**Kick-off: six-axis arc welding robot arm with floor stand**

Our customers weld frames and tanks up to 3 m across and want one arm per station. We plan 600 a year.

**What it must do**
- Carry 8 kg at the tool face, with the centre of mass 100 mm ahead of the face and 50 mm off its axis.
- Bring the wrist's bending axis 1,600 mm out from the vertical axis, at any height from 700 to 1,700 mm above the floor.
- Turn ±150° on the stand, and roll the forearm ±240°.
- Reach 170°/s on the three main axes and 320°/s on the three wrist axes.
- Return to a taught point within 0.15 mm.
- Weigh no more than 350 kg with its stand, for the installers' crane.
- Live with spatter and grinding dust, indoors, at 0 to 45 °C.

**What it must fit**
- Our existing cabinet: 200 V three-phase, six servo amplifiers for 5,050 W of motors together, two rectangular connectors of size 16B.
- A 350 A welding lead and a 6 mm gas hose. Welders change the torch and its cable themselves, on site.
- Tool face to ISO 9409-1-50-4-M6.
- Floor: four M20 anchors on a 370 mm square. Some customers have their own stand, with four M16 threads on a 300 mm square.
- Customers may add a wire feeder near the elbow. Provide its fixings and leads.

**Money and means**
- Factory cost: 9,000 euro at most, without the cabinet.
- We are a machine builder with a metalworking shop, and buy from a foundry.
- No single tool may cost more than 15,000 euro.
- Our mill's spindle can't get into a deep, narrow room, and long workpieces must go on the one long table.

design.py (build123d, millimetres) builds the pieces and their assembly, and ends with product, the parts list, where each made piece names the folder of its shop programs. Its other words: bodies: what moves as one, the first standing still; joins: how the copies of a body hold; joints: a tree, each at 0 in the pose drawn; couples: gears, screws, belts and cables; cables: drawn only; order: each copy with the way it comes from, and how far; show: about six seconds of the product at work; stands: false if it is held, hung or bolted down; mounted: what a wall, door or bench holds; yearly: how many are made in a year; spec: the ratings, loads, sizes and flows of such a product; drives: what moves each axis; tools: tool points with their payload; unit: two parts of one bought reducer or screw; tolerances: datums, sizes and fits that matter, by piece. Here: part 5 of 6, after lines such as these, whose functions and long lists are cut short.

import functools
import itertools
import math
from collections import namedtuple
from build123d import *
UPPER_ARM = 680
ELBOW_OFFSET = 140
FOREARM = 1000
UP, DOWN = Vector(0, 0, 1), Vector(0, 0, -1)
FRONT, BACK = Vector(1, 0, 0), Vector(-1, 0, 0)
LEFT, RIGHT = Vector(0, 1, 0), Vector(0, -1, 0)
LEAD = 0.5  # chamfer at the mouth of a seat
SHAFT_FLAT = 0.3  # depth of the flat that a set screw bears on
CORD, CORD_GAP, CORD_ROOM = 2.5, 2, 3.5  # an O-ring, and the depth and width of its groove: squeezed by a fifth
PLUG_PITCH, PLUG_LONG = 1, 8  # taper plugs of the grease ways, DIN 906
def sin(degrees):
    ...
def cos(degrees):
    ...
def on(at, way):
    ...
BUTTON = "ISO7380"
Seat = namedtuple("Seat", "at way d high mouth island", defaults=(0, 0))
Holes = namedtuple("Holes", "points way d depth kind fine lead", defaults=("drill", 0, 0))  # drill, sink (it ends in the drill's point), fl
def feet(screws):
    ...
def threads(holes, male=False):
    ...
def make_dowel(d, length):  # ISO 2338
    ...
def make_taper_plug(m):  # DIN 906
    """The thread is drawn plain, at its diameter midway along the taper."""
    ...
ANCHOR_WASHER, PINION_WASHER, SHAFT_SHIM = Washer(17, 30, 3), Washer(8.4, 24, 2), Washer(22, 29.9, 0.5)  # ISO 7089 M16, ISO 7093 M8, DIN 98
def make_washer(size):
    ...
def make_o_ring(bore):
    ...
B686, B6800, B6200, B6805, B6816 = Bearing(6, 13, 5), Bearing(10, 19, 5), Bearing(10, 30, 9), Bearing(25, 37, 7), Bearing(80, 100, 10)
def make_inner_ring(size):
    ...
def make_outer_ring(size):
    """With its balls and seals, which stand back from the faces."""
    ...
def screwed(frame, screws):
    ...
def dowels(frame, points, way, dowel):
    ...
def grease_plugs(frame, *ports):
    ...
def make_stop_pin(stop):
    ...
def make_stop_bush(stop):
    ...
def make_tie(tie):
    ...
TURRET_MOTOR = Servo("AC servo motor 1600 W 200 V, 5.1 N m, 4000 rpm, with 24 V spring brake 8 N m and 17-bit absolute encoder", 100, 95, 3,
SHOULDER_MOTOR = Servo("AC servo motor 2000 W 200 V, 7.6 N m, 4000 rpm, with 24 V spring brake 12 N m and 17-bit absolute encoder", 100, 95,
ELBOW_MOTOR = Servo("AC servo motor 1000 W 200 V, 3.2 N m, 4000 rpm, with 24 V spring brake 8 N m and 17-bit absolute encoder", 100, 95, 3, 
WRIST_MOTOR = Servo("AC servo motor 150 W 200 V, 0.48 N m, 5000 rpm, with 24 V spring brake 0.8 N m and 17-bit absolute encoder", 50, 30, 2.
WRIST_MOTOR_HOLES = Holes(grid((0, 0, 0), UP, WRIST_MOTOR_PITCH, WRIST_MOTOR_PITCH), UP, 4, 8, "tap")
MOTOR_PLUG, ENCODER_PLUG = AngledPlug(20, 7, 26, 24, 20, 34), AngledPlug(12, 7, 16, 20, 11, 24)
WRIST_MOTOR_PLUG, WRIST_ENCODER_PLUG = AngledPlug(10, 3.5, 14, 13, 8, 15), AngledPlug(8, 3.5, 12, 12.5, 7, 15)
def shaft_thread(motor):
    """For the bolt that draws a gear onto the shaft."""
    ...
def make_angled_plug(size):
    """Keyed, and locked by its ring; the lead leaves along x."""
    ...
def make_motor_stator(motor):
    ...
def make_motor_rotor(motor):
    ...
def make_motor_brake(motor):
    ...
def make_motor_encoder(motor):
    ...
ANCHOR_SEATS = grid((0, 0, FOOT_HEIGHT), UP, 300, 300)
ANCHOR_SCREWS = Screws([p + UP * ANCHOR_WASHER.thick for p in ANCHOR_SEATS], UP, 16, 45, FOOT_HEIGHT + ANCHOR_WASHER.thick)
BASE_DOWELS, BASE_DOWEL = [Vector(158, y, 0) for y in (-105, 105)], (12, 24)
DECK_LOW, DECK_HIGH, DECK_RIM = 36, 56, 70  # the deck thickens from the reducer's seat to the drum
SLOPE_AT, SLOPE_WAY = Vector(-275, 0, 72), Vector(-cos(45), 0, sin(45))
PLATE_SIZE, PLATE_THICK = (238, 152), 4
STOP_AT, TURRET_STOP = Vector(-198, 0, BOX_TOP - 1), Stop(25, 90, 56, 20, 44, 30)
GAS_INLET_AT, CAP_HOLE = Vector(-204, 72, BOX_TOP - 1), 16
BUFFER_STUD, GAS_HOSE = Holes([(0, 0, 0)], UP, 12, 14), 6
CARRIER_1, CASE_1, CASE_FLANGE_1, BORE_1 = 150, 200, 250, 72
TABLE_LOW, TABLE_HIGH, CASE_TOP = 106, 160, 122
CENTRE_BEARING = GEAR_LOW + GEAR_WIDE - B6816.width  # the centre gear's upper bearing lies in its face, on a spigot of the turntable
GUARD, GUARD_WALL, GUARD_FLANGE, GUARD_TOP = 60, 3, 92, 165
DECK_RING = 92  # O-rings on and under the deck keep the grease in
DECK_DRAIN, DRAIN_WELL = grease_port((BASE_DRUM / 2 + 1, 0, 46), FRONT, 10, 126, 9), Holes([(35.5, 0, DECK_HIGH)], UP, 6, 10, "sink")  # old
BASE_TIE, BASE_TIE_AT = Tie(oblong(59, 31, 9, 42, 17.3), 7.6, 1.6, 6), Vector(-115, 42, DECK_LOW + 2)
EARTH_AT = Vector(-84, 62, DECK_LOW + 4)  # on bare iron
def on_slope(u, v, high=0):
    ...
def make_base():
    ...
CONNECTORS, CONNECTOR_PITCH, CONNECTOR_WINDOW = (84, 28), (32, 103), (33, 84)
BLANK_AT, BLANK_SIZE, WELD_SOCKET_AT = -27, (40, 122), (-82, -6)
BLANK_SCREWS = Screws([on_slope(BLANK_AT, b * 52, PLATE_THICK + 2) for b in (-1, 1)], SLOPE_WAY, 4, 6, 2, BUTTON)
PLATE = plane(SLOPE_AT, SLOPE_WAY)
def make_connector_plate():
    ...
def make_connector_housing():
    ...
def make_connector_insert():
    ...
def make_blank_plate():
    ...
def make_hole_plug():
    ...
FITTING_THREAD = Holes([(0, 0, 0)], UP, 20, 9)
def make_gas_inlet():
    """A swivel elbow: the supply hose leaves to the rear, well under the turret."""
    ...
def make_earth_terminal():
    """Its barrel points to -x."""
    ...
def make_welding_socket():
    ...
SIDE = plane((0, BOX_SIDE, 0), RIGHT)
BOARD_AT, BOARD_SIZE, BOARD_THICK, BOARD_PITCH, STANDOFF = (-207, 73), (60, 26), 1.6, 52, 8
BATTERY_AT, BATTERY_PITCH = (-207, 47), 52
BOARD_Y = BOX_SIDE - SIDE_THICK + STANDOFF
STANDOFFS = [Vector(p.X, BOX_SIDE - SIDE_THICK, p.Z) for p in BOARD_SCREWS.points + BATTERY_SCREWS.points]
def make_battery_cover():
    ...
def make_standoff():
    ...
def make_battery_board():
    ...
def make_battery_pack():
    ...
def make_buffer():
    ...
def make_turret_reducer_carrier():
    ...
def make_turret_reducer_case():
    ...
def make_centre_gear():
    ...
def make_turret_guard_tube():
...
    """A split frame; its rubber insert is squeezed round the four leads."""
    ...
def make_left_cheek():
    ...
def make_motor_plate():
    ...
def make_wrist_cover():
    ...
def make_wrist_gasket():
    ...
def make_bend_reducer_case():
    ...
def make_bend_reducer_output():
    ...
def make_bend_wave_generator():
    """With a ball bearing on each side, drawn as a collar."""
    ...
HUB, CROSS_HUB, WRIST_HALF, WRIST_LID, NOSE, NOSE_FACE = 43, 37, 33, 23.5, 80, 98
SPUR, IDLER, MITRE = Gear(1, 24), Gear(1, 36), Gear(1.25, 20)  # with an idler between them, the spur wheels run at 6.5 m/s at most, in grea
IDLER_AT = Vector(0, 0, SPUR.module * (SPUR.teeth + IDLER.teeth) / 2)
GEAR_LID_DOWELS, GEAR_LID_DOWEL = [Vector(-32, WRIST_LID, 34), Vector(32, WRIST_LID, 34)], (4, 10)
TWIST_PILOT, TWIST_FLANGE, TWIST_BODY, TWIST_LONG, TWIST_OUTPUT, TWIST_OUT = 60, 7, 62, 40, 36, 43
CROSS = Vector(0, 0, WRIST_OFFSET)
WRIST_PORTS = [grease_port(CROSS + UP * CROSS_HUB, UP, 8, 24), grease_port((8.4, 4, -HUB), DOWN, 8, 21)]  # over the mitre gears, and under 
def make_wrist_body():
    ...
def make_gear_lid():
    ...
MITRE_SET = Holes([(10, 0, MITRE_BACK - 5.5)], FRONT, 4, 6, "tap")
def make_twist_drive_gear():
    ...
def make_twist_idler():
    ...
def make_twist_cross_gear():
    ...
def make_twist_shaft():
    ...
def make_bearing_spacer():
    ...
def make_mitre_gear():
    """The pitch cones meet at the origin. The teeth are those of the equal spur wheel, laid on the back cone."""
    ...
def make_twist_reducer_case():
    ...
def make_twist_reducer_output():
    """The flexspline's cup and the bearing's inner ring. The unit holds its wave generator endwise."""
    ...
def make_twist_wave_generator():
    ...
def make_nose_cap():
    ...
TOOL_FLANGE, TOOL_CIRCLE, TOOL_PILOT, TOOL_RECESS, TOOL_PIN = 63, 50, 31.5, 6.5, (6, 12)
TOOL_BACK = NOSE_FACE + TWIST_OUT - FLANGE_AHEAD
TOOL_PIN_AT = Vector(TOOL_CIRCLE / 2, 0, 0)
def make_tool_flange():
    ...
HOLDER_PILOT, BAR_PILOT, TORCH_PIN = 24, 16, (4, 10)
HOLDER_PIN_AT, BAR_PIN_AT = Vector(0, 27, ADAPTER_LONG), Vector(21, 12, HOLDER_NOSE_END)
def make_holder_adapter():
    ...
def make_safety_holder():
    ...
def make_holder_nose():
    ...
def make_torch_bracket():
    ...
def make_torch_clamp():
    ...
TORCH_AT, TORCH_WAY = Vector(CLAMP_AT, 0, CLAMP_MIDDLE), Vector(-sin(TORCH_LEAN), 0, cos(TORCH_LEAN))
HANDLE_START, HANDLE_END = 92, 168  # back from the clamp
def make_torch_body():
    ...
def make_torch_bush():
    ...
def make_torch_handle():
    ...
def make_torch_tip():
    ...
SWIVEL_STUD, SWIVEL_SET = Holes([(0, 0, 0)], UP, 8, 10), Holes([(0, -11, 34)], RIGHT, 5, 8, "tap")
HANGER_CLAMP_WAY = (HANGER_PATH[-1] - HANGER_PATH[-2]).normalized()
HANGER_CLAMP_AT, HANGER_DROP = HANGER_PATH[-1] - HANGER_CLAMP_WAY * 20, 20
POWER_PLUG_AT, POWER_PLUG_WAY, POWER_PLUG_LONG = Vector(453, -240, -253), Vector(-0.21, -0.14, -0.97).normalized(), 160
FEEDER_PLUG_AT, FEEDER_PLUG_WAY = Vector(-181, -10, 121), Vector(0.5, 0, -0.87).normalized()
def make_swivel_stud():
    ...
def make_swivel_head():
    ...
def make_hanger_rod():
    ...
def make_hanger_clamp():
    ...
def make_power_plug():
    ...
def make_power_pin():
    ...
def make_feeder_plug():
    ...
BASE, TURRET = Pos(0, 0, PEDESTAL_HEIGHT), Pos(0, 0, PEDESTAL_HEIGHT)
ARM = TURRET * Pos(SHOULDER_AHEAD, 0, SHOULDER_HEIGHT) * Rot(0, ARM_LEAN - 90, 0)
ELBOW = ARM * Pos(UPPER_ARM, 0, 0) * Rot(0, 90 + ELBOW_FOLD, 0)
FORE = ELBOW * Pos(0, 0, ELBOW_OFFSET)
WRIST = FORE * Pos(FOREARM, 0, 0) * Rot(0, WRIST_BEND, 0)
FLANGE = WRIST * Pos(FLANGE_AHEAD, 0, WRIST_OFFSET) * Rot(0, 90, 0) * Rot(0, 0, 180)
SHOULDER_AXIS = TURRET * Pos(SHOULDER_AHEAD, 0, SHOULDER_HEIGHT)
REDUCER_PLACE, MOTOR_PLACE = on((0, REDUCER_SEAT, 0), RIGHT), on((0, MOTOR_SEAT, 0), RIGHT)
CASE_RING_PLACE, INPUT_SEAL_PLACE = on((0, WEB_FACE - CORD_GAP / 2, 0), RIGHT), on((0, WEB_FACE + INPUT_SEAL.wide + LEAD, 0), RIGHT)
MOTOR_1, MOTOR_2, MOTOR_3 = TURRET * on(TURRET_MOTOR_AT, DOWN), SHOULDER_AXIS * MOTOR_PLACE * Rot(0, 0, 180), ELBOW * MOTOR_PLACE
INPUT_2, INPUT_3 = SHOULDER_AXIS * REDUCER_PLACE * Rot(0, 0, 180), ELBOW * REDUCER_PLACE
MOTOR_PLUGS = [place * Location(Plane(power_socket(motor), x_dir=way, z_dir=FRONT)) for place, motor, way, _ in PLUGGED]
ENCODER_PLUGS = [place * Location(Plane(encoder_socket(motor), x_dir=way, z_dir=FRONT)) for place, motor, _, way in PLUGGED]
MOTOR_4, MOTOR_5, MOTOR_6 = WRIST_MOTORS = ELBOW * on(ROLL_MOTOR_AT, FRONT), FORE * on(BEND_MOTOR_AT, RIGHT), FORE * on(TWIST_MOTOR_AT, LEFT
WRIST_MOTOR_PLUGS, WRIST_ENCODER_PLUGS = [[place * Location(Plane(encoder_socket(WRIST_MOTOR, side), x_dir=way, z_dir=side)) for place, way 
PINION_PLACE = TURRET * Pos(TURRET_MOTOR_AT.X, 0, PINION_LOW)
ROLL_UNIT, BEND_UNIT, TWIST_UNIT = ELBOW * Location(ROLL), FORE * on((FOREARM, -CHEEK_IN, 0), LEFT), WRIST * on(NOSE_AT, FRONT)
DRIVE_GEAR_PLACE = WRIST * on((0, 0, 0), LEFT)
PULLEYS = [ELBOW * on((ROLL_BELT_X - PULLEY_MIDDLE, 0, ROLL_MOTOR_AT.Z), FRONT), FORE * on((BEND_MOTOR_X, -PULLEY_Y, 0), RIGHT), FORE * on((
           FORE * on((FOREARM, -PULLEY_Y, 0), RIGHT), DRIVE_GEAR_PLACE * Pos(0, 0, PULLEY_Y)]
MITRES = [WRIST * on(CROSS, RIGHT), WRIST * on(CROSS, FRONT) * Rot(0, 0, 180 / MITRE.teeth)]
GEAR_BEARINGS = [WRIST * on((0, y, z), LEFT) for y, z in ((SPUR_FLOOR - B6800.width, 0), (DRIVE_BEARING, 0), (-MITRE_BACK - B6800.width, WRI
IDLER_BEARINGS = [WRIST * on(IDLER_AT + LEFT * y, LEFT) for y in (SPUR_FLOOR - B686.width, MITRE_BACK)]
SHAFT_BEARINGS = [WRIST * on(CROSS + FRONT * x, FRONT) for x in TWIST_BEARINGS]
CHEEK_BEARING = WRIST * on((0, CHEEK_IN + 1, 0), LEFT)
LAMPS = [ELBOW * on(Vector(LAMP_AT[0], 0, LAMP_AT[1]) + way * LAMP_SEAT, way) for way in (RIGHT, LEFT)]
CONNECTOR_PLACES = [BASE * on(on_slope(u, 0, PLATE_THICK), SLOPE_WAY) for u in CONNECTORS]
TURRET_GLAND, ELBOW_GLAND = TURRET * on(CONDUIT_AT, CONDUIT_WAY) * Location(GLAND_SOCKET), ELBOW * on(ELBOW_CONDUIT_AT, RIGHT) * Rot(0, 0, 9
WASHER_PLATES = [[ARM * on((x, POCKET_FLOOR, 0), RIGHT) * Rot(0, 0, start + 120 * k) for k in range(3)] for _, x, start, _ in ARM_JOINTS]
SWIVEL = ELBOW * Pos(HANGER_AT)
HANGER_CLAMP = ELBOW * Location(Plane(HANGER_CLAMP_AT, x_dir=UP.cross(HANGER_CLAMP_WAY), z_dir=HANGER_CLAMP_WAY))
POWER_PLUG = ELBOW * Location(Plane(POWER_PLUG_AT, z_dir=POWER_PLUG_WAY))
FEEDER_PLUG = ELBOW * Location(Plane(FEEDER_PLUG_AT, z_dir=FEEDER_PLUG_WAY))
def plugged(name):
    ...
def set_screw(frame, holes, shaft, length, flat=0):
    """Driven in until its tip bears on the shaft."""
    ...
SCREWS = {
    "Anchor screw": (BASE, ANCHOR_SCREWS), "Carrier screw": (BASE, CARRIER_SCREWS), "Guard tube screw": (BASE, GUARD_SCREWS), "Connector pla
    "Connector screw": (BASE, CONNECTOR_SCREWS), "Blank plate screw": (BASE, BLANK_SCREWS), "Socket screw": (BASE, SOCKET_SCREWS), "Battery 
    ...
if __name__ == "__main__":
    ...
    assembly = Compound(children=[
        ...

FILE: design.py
        *dowels(BASE, BASE_DOWELS, UP, BASE_DOWEL),  # Base dowel
        BASE * make_base(),  # Base-1
        *[BASE * Pos(p) * make_washer(ANCHOR_WASHER) for p in ANCHOR_SEATS],  # Anchor washer
        *grease_plugs(BASE, DECK_DRAIN),  # Base drain plug
        BASE * on(BASE_TIE_AT, DOWN) * make_tie(BASE_TIE),  # Base tie-1
        BASE * Location(PLATE) * make_connector_plate(),  # Connector plate-1
        *[place * make_connector_housing() for place in CONNECTOR_PLACES],  # Connector housing
        *[place * make_connector_insert() for place in CONNECTOR_PLACES],  # Connector insert
        BASE * on(on_slope(BLANK_AT, 0, PLATE_THICK), SLOPE_WAY) * make_blank_plate(),  # Blank plate-1
        BASE * on(on_slope(BLANK_AT, 0, PLATE_THICK + BLANK_SCREWS.grip), SLOPE_WAY) * make_hole_plug(),  # Hole plug-1
        BASE * on(on_slope(*WELD_SOCKET_AT, PLATE_THICK), SLOPE_WAY) * make_welding_socket(),  # Welding socket-1
        BASE * Pos(GAS_INLET_AT) * make_gas_inlet(),  # Gas inlet-1
        BASE * Pos(STOP_AT + DOWN * TURRET_STOP.sunk) * make_stop_pin(TURRET_STOP),  # Turret stop pin-1
        BASE * Pos(STOP_AT) * make_stop_bush(TURRET_STOP),  # Turret stop buffer-1
        BASE * Location(SIDE) * make_battery_cover(),  # Battery cover-1
        *[BASE * on(p, LEFT) * make_standoff() for p in STANDOFFS],  # Standoff
        BASE * on((BOARD_AT[0], BOARD_Y, BOARD_AT[1]), LEFT) * make_battery_board(),  # Battery board-1
        BASE * on((BATTERY_AT[0], BOARD_Y, BATTERY_AT[1]), LEFT) * make_battery_pack(),  # Battery pack-1
        BASE * make_turret_reducer_carrier(),  # Turret reducer carrier-1
        BASE * make_turret_guard_tube(),  # Turret guard tube-1
        BASE * Pos(0, 0, DECK_HIGH - CORD_GAP / 2) * make_o_ring(DECK_RING),  # Deck O-ring-1
        BASE * Pos(0, 0, DECK_LOW + CORD_GAP / 2) * make_o_ring(GUARD),  # Guard tube O-ring-1
        BASE * on(EARTH_AT, DOWN) * make_earth_terminal(),  # Earth terminal-1

        TURRET * make_turret_reducer_case(),  # Turret reducer case-1
        TURRET * make_centre_gear(),  # Centre gear-1
        TURRET * Pos(0, 0, CENTRE_BEARING) * make_inner_ring(B6816),  # Centre bearing inner ring-1
        TURRET * Pos(0, 0, CENTRE_BEARING) * make_outer_ring(B6816),  # Centre bearing outer ring-1
        TURRET * make_turntable(),  # Turntable-1
        TURRET * on((0, 0, TABLE_HIGH - LEAD), DOWN) * make_shaft_seal(GUARD_SEAL),  # Guard tube seal-1
        TURRET * Pos(0, 0, TABLE_LOW + CORD_GAP / 2) * make_o_ring(CASE_1),  # Turntable O-ring-1
        MOTOR_1 * Pos(0, 0, PILOT_SEAT - CORD_GAP / 2) * make_o_ring(PILOT_RING),  # Turret motor O-ring-1
        *grease_plugs(TURRET, TABLE_PORT, TOWER_DRAIN),  # Turret grease plug
        *dowels(TURRET, TOWER_DOWELS, UP, TOWER_DOWEL),  # Tower dowel
        TURRET * Pos(POST_AT) * make_harness_post(),  # Harness post-1
        TURRET * Location(Plane(TURRET_TIE_AT, x_dir=DOWN, z_dir=FRONT)) * make_tie(TURRET_TIE),  # Turret tie-1
        TURRET * make_stop_block(),  # Stop block-1
        TURRET * make_tower(),  # Tower-1
        MOTOR_1 * make_motor_stator(TURRET_MOTOR),  # Turret motor stator-1
        MOTOR_1 * make_motor_rotor(TURRET_MOTOR),  # Turret motor rotor-1
        MOTOR_1 * make_motor_brake(TURRET_MOTOR),  # Turret motor brake-1
        MOTOR_1 * make_motor_encoder(TURRET_MOTOR),  # Turret motor encoder-1
        PINION_PLACE * make_pinion(),  # Pinion-1
        PINION_PLACE * Pos(0, 0, PINION_SUNK - PINION_WASHER.thick) * make_washer(PINION_WASHER),  # Pinion washer-1
        *[place * make_angled_plug(MOTOR_PLUG) for place in MOTOR_PLUGS],  # Motor plug

        *[place * make_angled_plug(ENCODER_PLUG) for place in ENCODER_PLUGS],  # Encoder plug
        TURRET * Location(HOOD) * make_hood(),  # Hood-1
        TURRET * Pos(LIFT_AT) * make_lifting_bar(),  # Lifting bar-1
        TURRET * Pos(LIFT_AT) * make_eye_bolt(),  # Eye bolt-1
        TURRET * Pos(EYE_AT) * Rot(0, 0, EYE_TURN) * make_eye_bolt(),  # Eye bolt-2
        TURRET * on(NAMEPLATE_AT, RIGHT) * make_nameplate(),  # Nameplate-1
        TURRET * make_junction_box(),  # Junction box-1
        *dowels(TURRET, JUNCTION_DOWELS, RIGHT, JUNCTION_DOWEL),  # Junction box dowel
        TURRET * on((0, JUNCTION_FACE, 0), RIGHT) * make_side_gasket(),  # Side gasket-1
        TURRET * on(REAR_LID_AT, BACK) * make_rear_gasket(),  # Rear gasket-1
        TURRET * Location(LID) * make_terminal_lid(),  # Terminal lid-1
        *[TURRET * on(p, LEFT) * make_clinch_nut() for p in CLIP_NUTS],  # Clip nut
        TURRET * Location(LID) * make_duct_lid(),  # Duct lid-1
        TURRET * Location(REAR_LID) * make_rear_lid(),  # Rear lid-1
        TURRET * on(TERMINAL_AT, RIGHT) * make_welding_terminal(),  # Welding terminal-1
        TURRET * on(TERMINAL_AT + LEFT * LID_THICK, LEFT) * make_terminal_nut(),  # Terminal nut-1
        TURRET * on(TERMINAL_AT, RIGHT) * make_terminal_boot(),  # Terminal boot-1
        TURRET * on(LID_PLUG_AT, RIGHT) * make_hole_plug(),  # Hole plug-2
        TURRET * Pos(CLIP_AT) * make_lead_clip(),  # Lead clip-1
        *[TURRET * on(at, way) * make_buffer() for at, way in SHOULDER_BUFFERS],  # Shoulder buffer
        TURRET * on(CONDUIT_AT, CONDUIT_WAY) * make_angled_gland(),  # Angled conduit gland-1

        SHOULDER_AXIS * REDUCER_PLACE * make_reducer_case(SHOULDER_REDUCER),  # Shoulder reducer case-1
        ARM * REDUCER_PLACE * Rot(0, 0, 180) * make_reducer_carrier(SHOULDER_REDUCER),  # Shoulder reducer carrier-1
        INPUT_2 * make_reducer_input(),  # Shoulder reducer input-1
        SHOULDER_AXIS * CASE_RING_PLACE * make_o_ring(case_ring(SHOULDER_REDUCER)),  # Shoulder O-ring-1
        *[link * on((0, WEB_FACE, 0), RIGHT) * make_seal_carrier() for link in (SHOULDER_AXIS, ELBOW)],  # Seal carrier
        *[link * INPUT_SEAL_PLACE * make_shaft_seal(INPUT_SEAL) for link in (SHOULDER_AXIS, ELBOW)],  # Input seal
        *[TURRET * on(p, LEFT) * make_taper_plug(TOWER_WEB_PLUGS.d) for p in TOWER_WEB_PLUGS.points],  # Shoulder web plug
        MOTOR_2 * make_motor_stator(SHOULDER_MOTOR),  # Shoulder motor stator-1
        MOTOR_2 * make_motor_rotor(SHOULDER_MOTOR),  # Shoulder motor rotor-1
        MOTOR_2 * make_motor_brake(SHOULDER_MOTOR),  # Shoulder motor brake-1
        MOTOR_2 * make_motor_encoder(SHOULDER_MOTOR),  # Shoulder motor encoder-1
        SHOULDER_AXIS * on((0, TOWER_HALF, 0), LEFT) * make_shoulder_cap(),  # Shoulder cap-1
        ARM * make_upper_arm(),  # Upper arm-1
        *[ARM * on(p + LEFT, RIGHT) * make_taper_plug(ARM_GREASE_THREADS.d) for p in GREASE_PLUGS],  # Arm grease plug
        *dowels(ARM, ARM_DOWELS, LEFT, CARRIER_DOWEL),  # Carrier dowel
        *[place * make_shoulder_washer_plate() for place in WASHER_PLATES[0]],  # Shoulder washer plate
        *[place * make_elbow_washer_plate() for place in WASHER_PLATES[1]],  # Elbow washer plate
        *[ARM * on(p, RIGHT) * make_conduit_holder() for p in feet(CONDUIT_HOLDER_SCREWS)],  # Conduit holder
        ARM * on(ELBOW_STOP_AT + RIGHT * ELBOW_STOP.sunk, LEFT) * make_stop_pin(ELBOW_STOP),  # Elbow stop pin-1
        ARM * on(ELBOW_STOP_AT, LEFT) * make_stop_bush(ELBOW_STOP),  # Elbow stop buffer-1

        ELBOW * REDUCER_PLACE * make_reducer_case(ELBOW_REDUCER),  # Elbow reducer case-1
        ARM * Pos(UPPER_ARM, 0, 0) * REDUCER_PLACE * make_reducer_carrier(ELBOW_REDUCER),  # Elbow reducer carrier-1
        INPUT_3 * make_reducer_input(),  # Elbow reducer input-1
        ELBOW * CASE_RING_PLACE * make_o_ring(case_ring(ELBOW_REDUCER)),  # Elbow O-ring-1
        *[ELBOW * on(p, LEFT) * make_taper_plug(ELBOW_WEB_PLUGS.d) for p in ELBOW_WEB_PLUGS.points],  # Elbow web plug
        *grease_plugs(ELBOW, ELBOW_DRAIN),  # Elbow drain plug
        ELBOW * on(ELBOW_TIE_AT, LEFT) * Rot(0, 0, 90) * make_tie(ELBOW_TIE),  # Elbow tie-1
        ELBOW_GLAND * make_conduit_gland(),  # Conduit gland-1
        ELBOW * make_plug_block(),  # Plug block-1
        *plugged("Elbow lead plug"),  # Elbow lead plug
        *plugged("Feeder cable plug"),  # Feeder cable plug
        *plugged("Wrist lead plug"),  # Wrist lead plug
        *plugged("Encoder lead plug"),  # Encoder lead plug
        *plugged("Signal lead plug"),  # Signal lead plug
        MOTOR_3 * make_motor_stator(ELBOW_MOTOR),  # Elbow motor stator-1
        MOTOR_3 * make_motor_rotor(ELBOW_MOTOR),  # Elbow motor rotor-1
        MOTOR_3 * make_motor_brake(ELBOW_MOTOR),  # Elbow motor brake-1
        MOTOR_3 * make_motor_encoder(ELBOW_MOTOR),  # Elbow motor encoder-1
        ELBOW * make_elbow_housing(),  # Elbow housing-1
        ELBOW * Pos(0, ELBOW_RIM, 0) * make_elbow_cover(),  # Elbow cover-1
        ELBOW * on(REAR_PLATE_AT, BACK) * make_elbow_rear_plate(),  # Elbow rear plate-1
        ELBOW * on(GLANDS[0], BACK) * make_gland(FEEDER_CABLE),  # Large relief bush-1
        ELBOW * on(GLANDS[1], BACK) * make_gland(GAS_HOSE),  # Hose relief bush-1
        *[ELBOW * on(p, BACK) * make_gland(FEEDER_LEAD) for p in GLANDS[2:]],  # Small relief bush
        *[place * make_lamp_body() for place in LAMPS],  # Lamp body
        *[place * make_lamp_lens() for place in LAMPS],  # Lamp lens

        *[place * make_motor_stator(WRIST_MOTOR) for place in WRIST_MOTORS],  # Wrist motor stator
        *[place * make_motor_rotor(WRIST_MOTOR) for place in WRIST_MOTORS],  # Wrist motor rotor
        *[place * make_motor_brake(WRIST_MOTOR) for place in WRIST_MOTORS],  # Wrist motor brake
        *[place * make_motor_encoder(WRIST_MOTOR) for place in WRIST_MOTORS],  # Wrist motor encoder
        *[place * make_angled_plug(WRIST_MOTOR_PLUG) for place in WRIST_MOTOR_PLUGS],  # Wrist motor plug
        *[place * make_angled_plug(WRIST_ENCODER_PLUG) for place in WRIST_ENCODER_PLUGS],  # Wrist encoder plug
        *[place * make_pulley(BEND_BELT.driver, True) for place in PULLEYS[:3]],  # Small pulley
        PULLEYS[3] * make_pulley(BEND_BELT.driven, False),  # Bend pulley-1
        PULLEYS[4] * make_pulley(TWIST_BELT.driven, False),  # Twist pulley-1
        *[set_screw(place, PULLEY_SET, PULLEY_BORE, 4, SHAFT_FLAT) for place in PULLEYS],  # Pulley set screw, thread lock
        ELBOW * make_roll_motor_bracket(),  # Roll motor bracket-1
        ELBOW * Location(Plane((ROLL_BELT_X, 0, ROLL_MOTOR_AT.Z), x_dir=UP, z_dir=FRONT)) * make_belt(ROLL_BELT),  # Roll belt-1
        ROLL_UNIT * Pos(0, 0, ROLL_IN - ROLL_PULLEY_THICK) * make_roll_pulley(),  # Roll pulley-1
        ROLL_UNIT * make_roll_reducer_housing(),  # Roll reducer housing-1
        ROLL_UNIT * make_roll_reducer_output(),  # Roll reducer output-1
        ROLL_UNIT * make_roll_reducer_input(),  # Roll wave generator-1
        ELBOW * on(ROLL_BEARING_AT, FRONT) * make_roll_bearing_outer_ring(),  # Roll bearing outer ring-1
        ELBOW * on(ROLL_BEARING_AT, FRONT) * make_roll_bearing_inner_ring(),  # Roll bearing inner ring-1
        ELBOW * on((ROLL_BEARING_FRONT + ROLL_SEAL.wide, 0, ELBOW_OFFSET), BACK) * make_shaft_seal(ROLL_SEAL),  # Roll seal-1
        *grease_plugs(ELBOW, *ROLL_PORTS),  # Roll grease plug
        *dowels(FORE, [ROOT_DOWEL_AT], FRONT, TUBE_DOWEL),  # Root dowel
        *dowels(FORE, [FORK_DOWEL_AT], FRONT, TUBE_DOWEL),  # Fork dowel
        FORE * Location(ROLL_FLANGE_FRAME) * make_roll_flange(),  # Roll flange-1
        FORE * on((ROLL_GUARD_START, 0, 0), FRONT) * make_roll_guard_tube(),  # Roll guard tube-1
        FORE * make_forearm_tube(),  # Forearm tube-1
        FORE * make_wrist_fork(),  # Wrist fork-1
        FORE * on(LEAD_GRIP_AT, BACK) * make_lead_grip(),  # Lead grip-1
        FORE * make_left_cheek(),  # Left cheek-1
        *dowels(FORE, CHEEK_DOWELS, LEFT, CHEEK_DOWEL),  # Cheek dowel
        *[place * make_motor_plate() for place in WRIST_MOTORS[1:]],  # Motor plate
        FORE * on((BEND_MOTOR_X, -BELT_Y, 0), RIGHT) * make_belt(BEND_BELT),  # Bend belt-1
        FORE * on((TWIST_MOTOR_X, BELT_Y, 0), LEFT) * make_belt(TWIST_BELT),  # Twist belt-1
        *[FORE * on(FRONT * FOREARM + way * FORK_HALF, way) * make_wrist_gasket() for way in (RIGHT, LEFT)],  # Wrist gasket
        *[FORE * on(FRONT * FOREARM + way * COVER_Y, way) * make_wrist_cover() for way in (RIGHT, LEFT)],  # Wrist cover

        BEND_UNIT * make_bend_reducer_case(),  # Bend reducer case-1
        WRIST * on((0, -CHEEK_IN, 0), LEFT) * make_bend_reducer_output(),  # Bend reducer output-1
        BEND_UNIT * make_bend_wave_generator(),  # Bend wave generator-1
        CHEEK_BEARING * make_inner_ring(B6805),  # Cheek bearing inner ring-1
        CHEEK_BEARING * make_outer_ring(B6805),  # Cheek bearing outer ring-1
        WRIST * make_wrist_body(),  # Wrist body-1
        WRIST * make_gear_lid(),  # Gear lid-1
        *dowels(WRIST, GEAR_LID_DOWELS, LEFT, GEAR_LID_DOWEL),  # Gear lid dowel
        *grease_plugs(WRIST, *WRIST_PORTS),  # Wrist grease plug
        DRIVE_GEAR_PLACE * make_twist_drive_gear(),  # Twist drive gear-1
        WRIST * on(IDLER_AT, LEFT) * Rot(0, 0, 180 / IDLER.teeth) * make_twist_idler(),  # Twist idler-1
        *[place * make_inner_ring(B686) for place in IDLER_BEARINGS],  # Idler bearing inner ring
        *[place * make_outer_ring(B686) for place in IDLER_BEARINGS],  # Idler bearing outer ring
        WRIST * on(CROSS, LEFT) * make_twist_cross_gear(),  # Twist cross gear-1
        *[place * make_inner_ring(B6800) for place in GEAR_BEARINGS],  # Gear bearing inner ring
        *[place * make_outer_ring(B6800) for place in GEAR_BEARINGS],  # Gear bearing outer ring
        *[place * make_mitre_gear() for place in MITRES],  # Mitre gear
        *[set_screw(place, MITRE_SET, B6200.bore, 4, SHAFT_FLAT) for place in MITRES],  # Mitre set screw, thread lock
        MITRES[1] * make_twist_shaft(),  # Twist shaft-1
        *[place * make_inner_ring(B6200) for place in SHAFT_BEARINGS],  # Shaft bearing inner ring
        *[place * make_outer_ring(B6200) for place in SHAFT_BEARINGS],  # Shaft bearing outer ring
        TWIST_UNIT * make_twist_reducer_case(),  # Twist reducer case-1
        FLANGE * Pos(0, 0, TOOL_BACK - TWIST_OUT) * make_twist_reducer_output(),  # Twist reducer output-1
        MITRES[1] * Pos(0, 0, NOSE_FACE) * make_twist_wave_generator(),  # Twist wave generator-1
        SHAFT_BEARINGS[0] * Pos(0, 0, B6200.width) * make_bearing_spacer(),  # Bearing spacer-1
        SHAFT_BEARINGS[1] * Pos(0, 0, B6200.width) * make_washer(SHAFT_SHIM),  # Shaft shim-1
        TWIST_UNIT * Pos(0, 0, TWIST_FLANGE) * make_nose_cap(),  # Nose cap-1

        FLANGE * make_tool_flange(),  # Tool flange-1
        FLANGE * Pos(TOOL_PIN_AT + DOWN * TOOL_PIN[1] / 2) * make_dowel(*TOOL_PIN),  # Tool dowel-1
        FLANGE * make_holder_adapter(),  # Holder adapter-1
        *dowels(FLANGE, [HOLDER_PIN_AT, BAR_PIN_AT], UP, TORCH_PIN),  # Holder dowel
        FLANGE * make_safety_holder(),  # Safety holder-1
        FLANGE * make_holder_nose(),  # Safety holder nose-1
        FLANGE * make_torch_bracket(),  # Torch bracket-1
        FLANGE * make_torch_clamp(),  # Torch clamp-1
        FLANGE * make_torch_body(),  # Torch body-1
        FLANGE * make_torch_bush(),  # Torch insulating bush-1
        FLANGE * make_torch_handle(),  # Torch handle-1
        FLANGE * make_torch_tip(),  # Torch tip-1
        SWIVEL * make_swivel_stud(),  # Swivel stud-1
        SWIVEL * make_swivel_head(),  # Swivel head-1
        set_screw(SWIVEL, SWIVEL_SET, HANGER_ROD, 6),  # Swivel set screw, thread lock-1
        ELBOW * make_hanger_rod(),  # Hanger rod-1
        HANGER_CLAMP * make_hanger_clamp(),  # Hanger clamp-1
        POWER_PLUG * make_power_plug(),  # Torch cable plug-1
        POWER_PLUG * make_power_pin(),  # Torch cable pin-1
        FEEDER_PLUG * make_feeder_plug(),  # Feeder plug-1

        *screwed(*SCREWS["Anchor screw"]),  # Anchor screw
        *screwed(*SCREWS["Carrier screw"]),  # Carrier screw
        *screwed(*SCREWS["Guard tube screw"]),  # Guard tube screw
        *screwed(*SCREWS["Connector plate screw"]),  # Connector plate screw
        *screwed(*SCREWS["Connector screw"]),  # Connector screw
        *screwed(*SCREWS["Blank plate screw"]),  # Blank plate screw
        *screwed(*SCREWS["Socket screw"]),  # Socket screw
        *screwed(*SCREWS["Battery cover screw"]),  # Battery cover screw
        *screwed(*SCREWS["Board screw"]),  # Board screw
        *screwed(*SCREWS["Battery screw"]),  # Battery screw
        *screwed(*SCREWS["Blanking screw"]),  # Blanking screw
        *screwed(*SCREWS["Earth screw"]),  # Earth screw
        *screwed(*SCREWS["Stop block screw"]),  # Stop block screw
        *screwed(*SCREWS["Turntable screw"]),  # Turntable screw
        *screwed(*SCREWS["Tower screw"]),  # Tower screw
        *screwed(*SCREWS["Turret motor screw, thread lock"]),  # Turret motor screw, thread lock
        *screwed(*SCREWS["Hood screw"]),  # Hood screw
        *screwed(*SCREWS["Shoulder case screw"]),  # Shoulder case screw
        *screwed(*SCREWS["Shoulder motor screw"]),  # Shoulder motor screw
        *screwed(*SCREWS["Shoulder cap screw"]),  # Shoulder cap screw
        *screwed(*SCREWS["Lifting bar screw"]),  # Lifting bar screw
        *screwed(*SCREWS["Nameplate screw"]),  # Nameplate screw
        *screwed(*SCREWS["Junction box screw"]),  # Junction box screw
        *screwed(*SCREWS["Terminal lid screw"]),  # Terminal lid screw
        *screwed(*SCREWS["Duct lid screw"]),  # Duct lid screw
        *screwed(*SCREWS["Rear lid screw"]),  # Rear lid screw
        *screwed(*SCREWS["Clip screw"]),  # Clip screw
        *screwed(*SCREWS["Large shoulder screw"]),  # Large shoulder screw
        *screwed(*SCREWS["Small shoulder screw"]),  # Small shoulder screw
        *screwed(*SCREWS["Large elbow screw"]),  # Large elbow screw
        *screwed(*SCREWS["Small elbow screw"]),  # Small elbow screw
        *screwed(*SCREWS["Elbow case screw"]),  # Elbow case screw
        *screwed(*SCREWS["Elbow motor screw"]),  # Elbow motor screw
        *screwed(*SCREWS["Elbow cover screw"]),  # Elbow cover screw
        *screwed(*SCREWS["Rear plate screw"]),  # Rear plate screw
        *screwed(*SCREWS["Elbow plug screw"]),  # Elbow plug screw
        *screwed(*SCREWS["Roll case screw, thread lock"]),  # Roll case screw, thread lock
        *screwed(*SCREWS["Roll pulley screw, thread lock"]),  # Roll pulley screw, thread lock
        *screwed(*SCREWS["Roll motor screw, thread lock"]),  # Roll motor screw, thread lock
        *screwed(*SCREWS["Bracket screw, thread lock"]),  # Bracket screw, thread lock
        *screwed(*SCREWS["Roll flange screw"]),  # Roll flange screw
        *screwed(*SCREWS["Root screw"]),  # Root screw
        *screwed(*SCREWS["Fork screw"]),  # Fork screw
        *screwed(*SCREWS["Cheek screw"]),  # Cheek screw
        *screwed(*SCREWS["Bend motor screw, thread lock"]),  # Bend motor screw, thread lock
        *screwed(*SCREWS["Twist motor screw, thread lock"]),  # Twist motor screw, thread lock
        *screwed(*SCREWS["Bend plate screw, thread lock"]),  # Bend plate screw, thread lock
        *screwed(*SCREWS["Twist plate screw, thread lock"]),  # Twist plate screw, thread lock
        *screwed(*SCREWS["Right cover screw"]),  # Right cover screw
        *screwed(*SCREWS["Left cover screw"]),  # Left cover screw
        *screwed(*SCREWS["Bend case screw"]),  # Bend case screw
        *screwed(*SCREWS["Bend output screw"]),  # Bend output screw
        *screwed(*SCREWS["Gear lid screw"]),  # Gear lid screw
        *screwed(*SCREWS["Nose screw"]),  # Nose screw
        *screwed(*SCREWS["Tool flange screw, thread lock"]),  # Tool flange screw, thread lock
        *screwed(*SCREWS["Adapter screw"]),  # Adapter screw
        *screwed(*SCREWS["Holder screw"]),  # Holder screw
        *screwed(*SCREWS["Torch bracket screw"]),  # Torch bracket screw
        *screwed(*SCREWS["Torch clamp screw"]),  # Torch clamp screw
        *screwed(*SCREWS["Base tie screw"]),  # Base tie screw
        *screwed(*SCREWS["Post screw"]),  # Post screw
        *screwed(*SCREWS["Turret gland screw"]),  # Turret gland screw
        *screwed(*SCREWS["Pinion bolt, thread lock"]),  # Pinion bolt, thread lock
        *screwed(*SCREWS["Shoulder input bolt, thread lock"]),  # Shoulder input bolt, thread lock
        *screwed(*SCREWS["Elbow input bolt, thread lock"]),  # Elbow input bolt, thread lock
        *screwed(*SCREWS["Conduit holder screw"]),  # Conduit holder screw
        *screwed(*SCREWS["Elbow gland screw"]),  # Elbow gland screw
        *screwed(*SCREWS["Elbow tie screw"]),  # Elbow tie screw
        *screwed(*SCREWS["Roll bearing screw, thread lock"]),  # Roll bearing screw, thread lock
        *screwed(*SCREWS["Cup screw, thread lock"]),  # Cup screw, thread lock
        *screwed(*SCREWS["Lead grip screw"]),  # Lead grip screw
    ])


# ---------------------------------------------------------------- product
COUNTS = {**dict.fromkeys(("Connector housing", "Connector insert", "Base dowel", "Tower dowel", "Junction box dowel", "Carrier dowel", "Cheek dowel", "Gear lid dowel", "Holder dowel", "Roll grease plug",
                           "Turret grease plug", "Arm grease plug", "Wrist grease plug", "Eye bolt", "Shoulder buffer", "Conduit holder", "Lamp body", "Lamp lens", "Motor plate", "Wrist cover", "Wrist gasket",
                           "Shaft bearing inner ring", "Shaft bearing outer ring", "Idler bearing inner ring", "Idler bearing outer ring"), 2),
          "Standoff": 4, "Anchor washer": 4, "Small relief bush": 3, "Shoulder washer plate": 3, "Elbow washer plate": 3, "Gear bearing outer ring": 4,
          "Shoulder web plug": len(TOWER_WEB_PLUGS.points), "Elbow web plug": len(ELBOW_WEB_PLUGS.points), "Clip nut": len(CLIP_NUTS),
          **{name: len(size.places) for name, size in BLOCK_PLUGS.items()}, **{name: len(screws.points) for name, (_, screws) in SCREWS.items()}}
DARK, PALE, WHITE = "#4b4d4f paint", "#c9cacb paint", "white paint"
IRON, CAST_ALUMINIUM, ALUMINIUM, MILD, SHEET, GEAR_STEEL = "cast iron", "aluminium A356", "aluminium 6061-T6", "mild steel S235", "steel DC01", "case-hardening steel 16MnCr5"


def copies(*names):
    """A piece's name stands for all its copies."""
    return [copy for name in names for copy in ([name] if name[-1].isdigit() or name[0] == "@" else [f"{name}-{k + 1}" for k in range(COUNTS.get(name, 1))])]


def screws_in(*frames):
    return [name for name, (frame, _) in SCREWS.items() if any(frame is each for each in frames) and name != "Roll pulley screw, thread lock"]


def point(frame, p=(0, 0, 0)):
    return [round(v, 4) for v in Plane(frame).from_local_coords(Vector(p))]


def heading(frame, way, length=1):
    return [round(v, 6) for v in Plane(frame).from_local_coords(Vector(way).normalized() * length) - frame.position]


def made(name, material, finish, cuts=(), **more):
    tapped_holes = [thread for cut in cuts if isinstance(cut, Holes) and cut.kind == "tap" for thread in threads(cut)]
    return {name: {"folder": name.lower().replace(" ", "_"), "material": material, "finish": finish, **({"threads": tapped_holes} if tapped_holes else {}), **more}}


def bought(name, sold_as, material, finish, grams, *tapped_holes, male=False, **more):
    listed = [thread for holes in tapped_holes for thread in threads(holes, male)]
    return {name: {"bought": sold_as, "material": material, "finish": finish, "grams": round(grams), **({"threads": listed} if listed else {}), **more}}


def servo(name, motor):
    in_flange, in_shaft = ([], [shaft_thread(motor)]) if motor.socket else ([WRIST_MOTOR_HOLES], [])
    return (bought(name + " stator", motor.name, "steel", "black paint", 550 * motor.kg, *in_flange) | bought(name + " rotor", motor.name, "steel", "steel", 270 * motor.kg, *in_shaft)
            | bought(name + " brake", motor.name, "steel", "black paint", 150 * motor.kg) | bought(name + " encoder", motor.name, "PBT-GF30", "black plastic", 30 * motor.kg))


def cycloidal(name, reducer):
    return (bought(name + " case", reducer.name, "steel", "blackened steel", 330 * reducer.kg) | bought(name + " carrier", reducer.name, "steel", "steel", 640 * reducer.kg, *carrier_holes(reducer))
            | bought(name + " input", reducer.name, "steel", "steel", 30 * reducer.kg))


def screw_finish(name, screws):
    """Screws in view on the arm are painted over; cover and anchor screws are bright."""
    if name.split()[0] in ("Large", "Small", "Root", "Fork", "Nose", "Right", "Left"):
        return {"finish": PALE}
    return {"finish": "zinc steel"} if screws.standard == BUTTON or screws is ANCHOR_SCREWS else {}

def ball_bearing(name, size):
    return {f"{name} {ring} ring": {"bought": f"BEARING {size}"} for ring in ("inner", "outer")}


def pulley_name(teeth, flanges):
    return f"timing pulley HTD 3M, {teeth} teeth, 9 mm belt, bore 8, {flanges} flanges"


def taper_plug(name, m, finish):
    """It goes in with thread sealant; a grease nipple or a drain hose takes its place for a change of grease."""
    thread = Holes([(0, 0, 0)], UP, m, PLUG_LONG, "tap", PLUG_PITCH)
    return bought(name, f"taper screw plug DIN906 M{m}x{PLUG_PITCH}, steel, hexagon socket {m // 2}", "steel", finish, 0.04 * m * m, threads=[{**each, "taper": "1:16"} for each in threads(thread, True)])


def stop(name, size):
    return (bought(name + " pin", f"parallel pin {size.pin} h8 x {size.long}, steel C45, not heat-treated, ISO 2338", "steel", "steel", 0.00617 * size.pin ** 2 * size.long)
            | bought(name + " buffer", f"urethane bush {size.pin} x {size.bush} x {size.high}, 90 Shore A", "rubber", "black rubber", 0.00094 * (size.bush ** 2 - size.pin ** 2) * size.high))


def belt(name, size):
    return bought(name, f"timing belt HTD 3M, 3 mm pitch, 9 wide, endless, {size.teeth} teeth", "rubber", "black rubber", 0.07 * size.teeth, flexible=True)


def held(datum, *features, register=()):
    """The datum is a point of the face on which the piece seats; the register is one of the bore that the others are gauged from."""
    return {"general": "ISO 2768-mK", "datums": [list(Vector(p)) for p in (datum, *register)], "features": [each for feature in features for each in (feature if isinstance(feature, list) else [feature])]}


def fit(at, d, size, position=0.03):
    return {"at": list(Vector(at)), "d": d, "size": size, "position": position}


def face(at, place=0.03):
    return {"at": list(Vector(at)), "place": place}


def fits(cuts, position=0.03, in_line=()):
    """The bored seats and reamed holes among the cuts. Where the drawn size has its play or its grip in it, the band lies evenly about it.
    in_line: the diameters that are finished on one axis in one set-up; over 100 they are too large for the boring head."""
    bores = [(Vector(cut.at) + cut.way * (cut.mouth - 1.5), cut.d) for cut in cuts if isinstance(cut, Seat) and cut.mouth]
    bores += [(Vector(p) - cut.way * 2, cut.d) for cut in cuts if isinstance(cut, Holes) and cut.kind in ("ream", "bottom") for p in cut.points]
    return [fit(at, d, "H7" if d == round(d) else "JS7", (0.04 if d <= 100 else 0.06) if d in in_line else position if d < 75 else max(position, 0.08)) for at, d in bores]


def hinge(name, parent, body, frame, way, limits=None, at=(0, 0, 0), **more):
    return {"name": name, "type": "hinge", "on": parent, "moves": body, "at": point(frame, at), "axis": heading(frame, way), **({"range": limits} if limits else {}), **more}


def drive(joint, motor, copy, rated, peak, speed, **more):
    return {"joint": joint, "by": [f"{motor} stator-{copy}", f"{motor} rotor-{copy}"], "rated": rated, "peak": peak, "speed": speed, "brake": True, **more}


def motor_parts(name, copy=1, parts=("stator", "rotor", "brake", "encoder")):
    return [f"{name} {part}-{copy}" for part in parts]


def motor_case(name, copy=1):
    return motor_parts(name, copy, ("stator", "brake", "encoder"))


def rings(name, copy):
    return [f"{name} inner ring-{copy}", f"{name} outer ring-{copy}"]


def first(*names):
    return {"put": copies(*names)}


def put(frame, way, travel, *names):
    return {"put": copies(*names), "from": heading(frame, way), "travel": travel}


def screw(name):
    frame, screws = SCREWS[name]
    return put(frame, screws.way, screws.length + 40, name)


def screws_from_the_sides(name, back):
    """Screws that lie along the forearm come in from its nearer side."""
    frame, screws = SCREWS[name]
    return [{"put": [copy for copy, p in zip(copies(name), screws.points) if p.dot(side) > 0], "path": [heading(frame, screws.way, back), heading(frame, side, 100)]} for side in (RIGHT, LEFT)]


def group(name, *steps):
    return {"group": name, "steps": list(steps)}


def wound(name):
    """An endless belt is hung on the motor's pulley, slid onto the flangeless one, and tensioned by sliding the motor."""
    return {"put": copies(name), "in_place": "wound"}


def tied(name):
    return {"put": copies(name), "in_place": "tied"}


def large_motor(name, k, *steps):
    """With its gear, and the plugs of its two leads."""
    return group(name.lower(), first(*motor_parts(name)), *steps, put(MOTOR_PLUGS[k - 1], UP, 20, f"Motor plug-{k}", f"Encoder plug-{k}"))


def belt_motor(name, k, mount, screws):
    """A wrist motor with its plate and pulley."""
    return group(name, first(*motor_parts("Wrist motor", k)), put(WRIST_MOTORS[k - 1], UP, 40, mount), screw(screws), put(PULLEYS[k - 1], UP, 40, f"Small pulley-{k}"),
                 put(PULLEYS[k - 1], FRONT, 20, f"Pulley set screw, thread lock-{k}"))


def plug_on(kind, k, *moves):
    """A wrist motor's plug lifts off its socket, and then comes out by these moves."""
    place = (WRIST_MOTOR_PLUGS if kind == "motor" else WRIST_ENCODER_PLUGS)[k - 1]
    return {"put": [f"Wrist {kind} plug-{k}"], "path": [heading(place, UP, WRIST_MOTOR_PLUG.deep + 0.5), *(heading(ELBOW, *move) for move in moves)]}


def input_seal(k, frame):
    return [put(frame, RIGHT, 50, f"{name}-{k}") for name in ("Seal carrier", "Input seal")]


FRAMES = {"base": BASE, "turret": TURRET, "upper arm": ARM, "elbow housing": ELBOW, "hanger": ELBOW, "forearm": FORE, "flange": FLANGE}


def station(link, at, way):
    return [link, point(FRAMES[link], at), heading(FRAMES[link], way)]


def run(link, d, *points):
    """A stretch of cable that is laid from corner to corner, with bends of three diameters' radius."""
    points, radius = [Vector(p) for p in points], 3 * d
    stations = [station(link, points[0], points[1] - points[0])]
    for a, b, c in zip(points, points[1:], points[2:]):
        come, go = (b - a).normalized(), (c - b).normalized()
        half = come.get_angle(go) / 2
        reach, rise = radius * sin(half) / cos(half), radius / cos(half) - radius
        stations += [station(link, b - come * reach, come), station(link, b + (go - come).normalized() * rise, come + go), station(link, b + go * reach, go)]
    return stations + [station(link, points[-1], points[-1] - points[-2])]


def hung(*stations):
    """A free stretch, through (link, point) or (link, point, direction); with no direction given it runs smoothly on."""
    places, through = [Vector(point(FRAMES[link], p)) for link, p, *_ in stations], []
    for k, (link, at, *way) in enumerate(stations):
        smooth = sum(((b - a).normalized() for a, b in zip(places[max(k - 1, 0):k + 1], places[max(k - 1, 0) + 1:k + 2])), Vector())
        through.append(station(link, at, way[0]) if way else [link, list(places[k]), heading(Location(), smooth)])
    return through


def cable(d, *stretches, finish="black rubber"):
    return {"d": d, "finish": finish, "through": [each for stretch in stretches for each in stretch]}


def sleeve(d, on_cable, span, finish):
    """A short band round a cable; span: its ends, back from that station."""
    link, at, way = on_cable
    return cable(d, [[link, list(Vector(at) - Vector(way) * back), way] for back in span], finish=finish)


def leaving(at, way, far):
    """A cable's end, and its first corner."""
    return [Vector(at), Vector(at) + way * far]


def entering(at, way, far):
    return leaving(at, way, far)[::-1]


def into_plug(link, place, size, far):
    shell = Plane(FRAMES[link].inverse() * place)
    return entering(shell.from_local_coords((size.long, 0, size.high - size.barrel / 2 - 1)), shell.x_dir, far)


def into_turret_gland(d, far):
    gland = Plane(TURRET.inverse() * TURRET_GLAND)
    return entering(gland.from_local_coords(TURRET_LANES[d]), -gland.z_dir, far)


def from_elbow_gland(d, far):
    return leaving(Plane(ELBOW.inverse() * ELBOW_GLAND).from_local_coords(ELBOW_LANES[d]), LEFT, far)


def up_axis_1(d, lane, before, after):
    """Through the tie under the deck, up the guard tube, and over an arch to the turret's tie: 600 of length take the twist, and the arch is its slack."""
    x, y, low, high = lane  # its place in the tube, and the heights of the corners before and after
    r = ARCH_AT.X - x
    arch = [station("turret", ARCH_AT + Vector(-r * cos(a), y, r * sin(a)), (sin(a), 0, cos(a))) for a in range(0, 180, 45)]
    return run("base", d, *before, (x, y, low), (x, y, TABLE_LOW)) + arch + run("turret", d, (ARCH_AT.X + r, y, ARCH_AT.Z), (ARCH_AT.X + r, y, high), *after)


def from_connector(k, v, far, u=0):
    return leaving(on_slope(CONNECTORS[k] + u, v, PLATE_THICK - 16), -SLOPE_WAY, far)


# The conduit is locked in both glands and in the arm's two holders. At the shoulder it crosses the axis, clear of the hub; the loop at the elbow is long enough for that joint's whole range.
CONDUIT_RUN = hung(*[("turret", point(TURRET.inverse() * TURRET_GLAND, UP * high), heading(TURRET_GLAND, UP)) for high in (GLAND_FLANGE, GLAND_HIGH)], ("turret", (154, -187, 378)),
                   ("upper arm", (28, -188, 6)), ("upper arm", (99, -167, 17)), ("upper arm", (171, -119, 50)), *[("upper arm", (p.X + x, CONDUIT_Y, p.Z), FRONT) for p in CONDUIT_HOLDER_SCREWS.points for x in (-10, 10)],
                   ("upper arm", (509, -108, 48)), ("upper arm", (564, -139, 45)), ("upper arm", (598, -200, 28)), ("elbow housing", (74, -245, -35)), ("elbow housing", (138, -251, 10)),
                   ("elbow housing", (198, -188, 41)), *[("elbow housing", ELBOW_CONDUIT_AT + RIGHT * high, LEFT) for high in (GLAND_HIGH, GLAND_FLANGE)])


def in_conduit(d):
    """In the lane of that size, from gland to gland; the lanes wind slowly round each other."""
    across, sections, stations = Plane(TURRET_GLAND).x_dir, [], CONDUIT_RUN[1:-1]
    for _, at, way in stations:
        across -= Vector(way) * across.dot(Vector(way))
        sections.append(Plane(at, x_dir=across, z_dir=way))
    wind = across.get_signed_angle(-Plane(ELBOW_GLAND).x_dir, sections[-1].z_dir) / (len(stations) - 1)
    return [[link, point(Location(section) * Rot(0, 0, k * wind), TURRET_LANES[d]), way] for k, (section, (link, _, way)) in enumerate(zip(sections, stations))]


def from_block(name, k, far):
    x, z = BLOCK_PLUGS[name].places[k]
    return leaving((x, BLOCK_FACE + PLUG_OUT, z), LEFT, far)


def to_elbow(d):
    """Through the conduit, and in one bend from the elbow's gland into its sleeve on the block."""
    mouth, rise = BLOCK_SLEEVES[d]
    return in_conduit(d) + run("elbow housing", d, *from_elbow_gland(d, mouth.Y - ELBOW_CONDUIT_AT.Y), mouth - Vector(cos(rise), 0, sin(rise)) * PLUG_SUNK)


def into_wrist_motor(link, k, d, far):
    places, size = (WRIST_MOTOR_PLUGS, WRIST_MOTOR_PLUG) if d == WRIST_LEAD else (WRIST_ENCODER_PLUGS, WRIST_ENCODER_PLUG)
    return into_plug(link, places[k], size, far)


def through_elbow_tie(u, v, below, above):
    middle = ELBOW_TIE_AT + Vector(u - ELBOW_BUNDLE[0], v + ELBOW_BUNDLE[1], 0)
    return [middle + DOWN * below, middle + UP * above]


def through_axis_4(d, k, side, corners, far):
    """From the elbow's block through the tie and the guard tube, in a slack wave along the forearm, and through the grip to the motor's plug. side: its quarter of the bundle."""
    y, z = (sign * (d + 7) / 4 for sign in side)
    grip = LEAD_GRIP_AT + Vector(-LEAD_GRIP[2], side[0] * GRIP_LANE[0], side[1] * GRIP_LANE[1])
    return cable(d, run("elbow housing", d, *corners, *entering((ROLL_GUARD_START + 20, y, ELBOW_OFFSET + z), BACK, far)),
                 [station("forearm", (305, y, z), FRONT), *[station("forearm", (x, y, 1.5 * z + rise), FRONT) for x, rise in ((410, -32), (520, 32), (630, -32))]],
                 run("forearm", d, *leaving(grip, FRONT, 19), (779, grip.Y, side[1] * 32), *into_wrist_motor("forearm", k, d, 19)))


def into_lamp(side, across, far):
    return entering(Vector(LAMP_AT[0], 0, LAMP_AT[1] + across) + side * (LAMP_SEAT - 34), -side, far)


def through_bush(k, before, after):
    return [GLANDS[k] + FRONT * before, GLANDS[k] + BACK * after]


MOTOR_LEAD, ELBOW_LEAD, WELDING_LEAD, EARTH_LEAD, THIN_LEAD = 12, 9, 17, 3.6, 3
FEEDER_LEADS = [
    run("elbow housing", FEEDER_LEAD, *from_block("Signal lead plug", 0, 15), (60, 46, 49), *through_bush(2, 14, 30), (-140, -14, 40), (-173, -10, 29)),
    run("elbow housing", FEEDER_LEAD, *from_block("Signal lead plug", 1, 16), (65, 42, 61), *through_bush(3, 40, 24), (-148, -4, 11)),
    run("elbow housing", FEEDER_LEAD, *from_block("Signal lead plug", 2, 13), (70, 65, 66), *through_bush(4, 40, 24), (-132, 4, -12)),
]
FEEDER_TAIL = hung(("elbow housing", GLANDS[0] + BACK * 16, BACK), ("elbow housing", (-140, -12, 82)), ("elbow housing", FEEDER_PLUG_AT + FEEDER_PLUG_WAY * 28, -FEEDER_PLUG_WAY))
FEEDER_LOOP = hung(("elbow housing", FEEDER_PLUG_AT - FEEDER_PLUG_WAY * 28, -FEEDER_PLUG_WAY), ("elbow housing", (-180, -10, 198)), ("elbow housing", (-126, -10, 207)), ("elbow housing", (-86, -10, 182)),
                   ("elbow housing", (-70, -10, 140), (0.3, 0, -1)))
TORCH_LOOP = hung(("flange", TORCH_AT - TORCH_WAY * HANDLE_END, -TORCH_WAY), ("flange", (238, 0, -128)), ("flange", (329, 10, -126)), ("flange", (406, 40, -61)), ("flange", (391, 75, -4)),
                  ("flange", (242, 105, -7)), ("flange", (74, 110, -72)), ("forearm", (903, -105, 25)), ("hanger", HANGER_CLAMP_AT + DOWN * HANGER_DROP, -HANGER_CLAMP_WAY), ("hanger", (593, -125, 82)),
                  ("hanger", (520, -175, -44)), ("hanger", POWER_PLUG_AT, POWER_PLUG_WAY))

# The cabinet is left out. It gives, through the two 16B connectors and the welding socket:
#   200 V three-phase from six servo amplifiers: 28 A peak to motors 1 and 2 (4 x 2.5 mm2), 18 A to motor 3 (4 x 1.5), 3.5 A to each wrist motor (4 x 0.34); one core of each four is earth.
#   24 V 4 A from the brake relays, on two more cores in each motor's lead; the same rail lights the lamps while the servos are on.
#   5 V 1.5 A and a serial pair to each encoder; the battery board adds 3.6 V through a fuse and a diode, which keeps the turn counts.
#   42 V 5 A to the feeder plug, with its encoder and gas valve cores; 350 A welding current (70 mm2) to the terminal on the turret.
#   Protective earth to a screw of its own in the base; the motors' earth cores bond the moving links.
#   The stop buttons on cabinet and pendant, and the holder's collision switch, open both servo contactors and drop the brakes.
# The trunk holds the cores of motors 3 to 6, the feeder and the lamps: 4 x 1.5, 2 x 0.75 and 33 x 0.34 mm2 or less under one sheath. The signal cable holds the twelve pairs of encoders 3 to 6.
# Both run unbroken from the base to the elbow's block. They are drawn in from the elbow with bare contacts, which are then pushed into the base's connectors.
# No wire feeder is fitted: wire, gas and the switch's leads reach the torch once its plug and the leads behind the elbow are put to one.
CABLES = [
    cable(MOTOR_LEAD, up_axis_1(MOTOR_LEAD, (12, 16, 7, 257), [*from_connector(0, -20, 18, 3), (-188, 46, 33), (-137, 20, 12)],
                                [(63, 67, 237), (0, 79, 243), *into_plug("turret", MOTOR_PLUGS[0], MOTOR_PLUG, 23)])),  # motor 1
    cable(ENCODER_LEAD, up_axis_1(ENCODER_LEAD, (-17, 12, 30, 258), [*from_connector(1, 14, 6, 6), (-166, 13, 38), (-131, 13, 32), (-67, 13, 25)],
                                  [(120, 14, 215), (108, 50, 192), (20, 50, 200), (-20, 50, 320), *into_plug("turret", ENCODER_PLUGS[0], ENCODER_PLUG, 24)])),  # encoder 1
    cable(MOTOR_LEAD, up_axis_1(MOTOR_LEAD, (-2, 18, 17, 239), [*from_connector(0, 28, 12, 3), (-174, 49, 39), (-135, 19, 27), (-45, 27, 19)],
                                [(68, 103, 220), (57, 54, 285), *into_plug("turret", MOTOR_PLUGS[1], MOTOR_PLUG, 12)])),  # motor 2
    cable(ENCODER_LEAD, up_axis_1(ENCODER_LEAD, (-21, 4, 30, 258), [*from_connector(1, 0, 23, 0), (-165, 7, 34), (-135, 5, 30), (-58, 9, 21)],
                                  [(120, 10, 205), (100, 35, 190), (60, 36, 210), (62, 42, 410), *into_plug("turret", ENCODER_PLUGS[1], ENCODER_PLUG, 92)])),  # encoder 2
    cable(POWER_CABLE, up_axis_1(POWER_CABLE, (4, 3, 10, 194), [*from_connector(0, 15, 33, -5), (-202, 42, 48), (-146, 2, 15)],
                                 into_turret_gland(POWER_CABLE, 82)), to_elbow(POWER_CABLE)),  # trunk
    cable(SIGNAL_CABLE, up_axis_1(SIGNAL_CABLE, (-12, -6, 30, 261), [*from_connector(1, -12, 12, -4), (-176, 0, 40), (-127, -7, 27), (-58, -12, 20)],
                                  [(110, -45, 214), (106, -104, 213), *into_turret_gland(SIGNAL_CABLE, 28)]), to_elbow(SIGNAL_CABLE)),  # signal cable
    cable(WELDING_LEAD, up_axis_1(WELDING_LEAD, (4, -15, 10, 234), [*leaving(on_slope(WELD_SOCKET_AT[0], WELD_SOCKET_AT[1] + 13, PLATE_THICK - 12), -SLOPE_WAY, 20), (-143, -12, 18), (-71, -30, 9)],
                                  [(63, -102, 214), (-7, -138, 200), *entering(TERMINAL_AT + Vector(5, 23, 0), FRONT, 49)])),  # welding lead
    cable(GAS_HOSE, up_axis_1(GAS_HOSE, (-15, -15, 28, 268), [*leaving(GAS_INLET_AT + DOWN * FITTING_THREAD.depth, DOWN, 39), (-190, 50, 56), (-175, -4, 49), (-160, -13, 36), (-127, -22, 28), (-64, -20, 22)],
                              [(111, -47, 228), (98, -84, 220), *into_turret_gland(GAS_HOSE, 55)]), in_conduit(GAS_HOSE),
          run("elbow housing", GAS_HOSE, *from_elbow_gland(GAS_HOSE, 26), (90, -38, 80), GLANDS[1] + FRONT * 77, GLANDS[1] + FRONT * 10),
          hung(("elbow housing", GLANDS[1] + BACK * 16, BACK), ("elbow housing", (-120, 10, 124)), ("elbow housing", (-124, 4, 166)), ("elbow housing", (-152, 0, 187)), ("elbow housing", (-176, 0, 162)),
               ("elbow housing", (-150, 12, 140)), ("elbow housing", (-120, 14, 158)), ("elbow housing", (-112, 4, 196)))),  # gas hose, tied back where the feeder's valve takes it
    cable(EARTH_LEAD, run("base", EARTH_LEAD, *from_connector(0, -34, 17, 9), (-177, 54, 29), (-146, 40, 22), (-116, 58, 27),
                          *entering(EARTH_AT + Vector(-13, 0, -2.8), BACK, 5)), finish="#7fa81e plastic"),  # protective earth, 4 mm2
    cable(THIN_LEAD, run("base", THIN_LEAD, *leaving((BOARD_AT[0] + 14, BOARD_Y + BOARD_THICK, BOARD_AT[1]), LEFT, 30), (-235, -10, 76), *from_connector(1, 32, 14, -8)[::-1])),  # battery board to the encoders
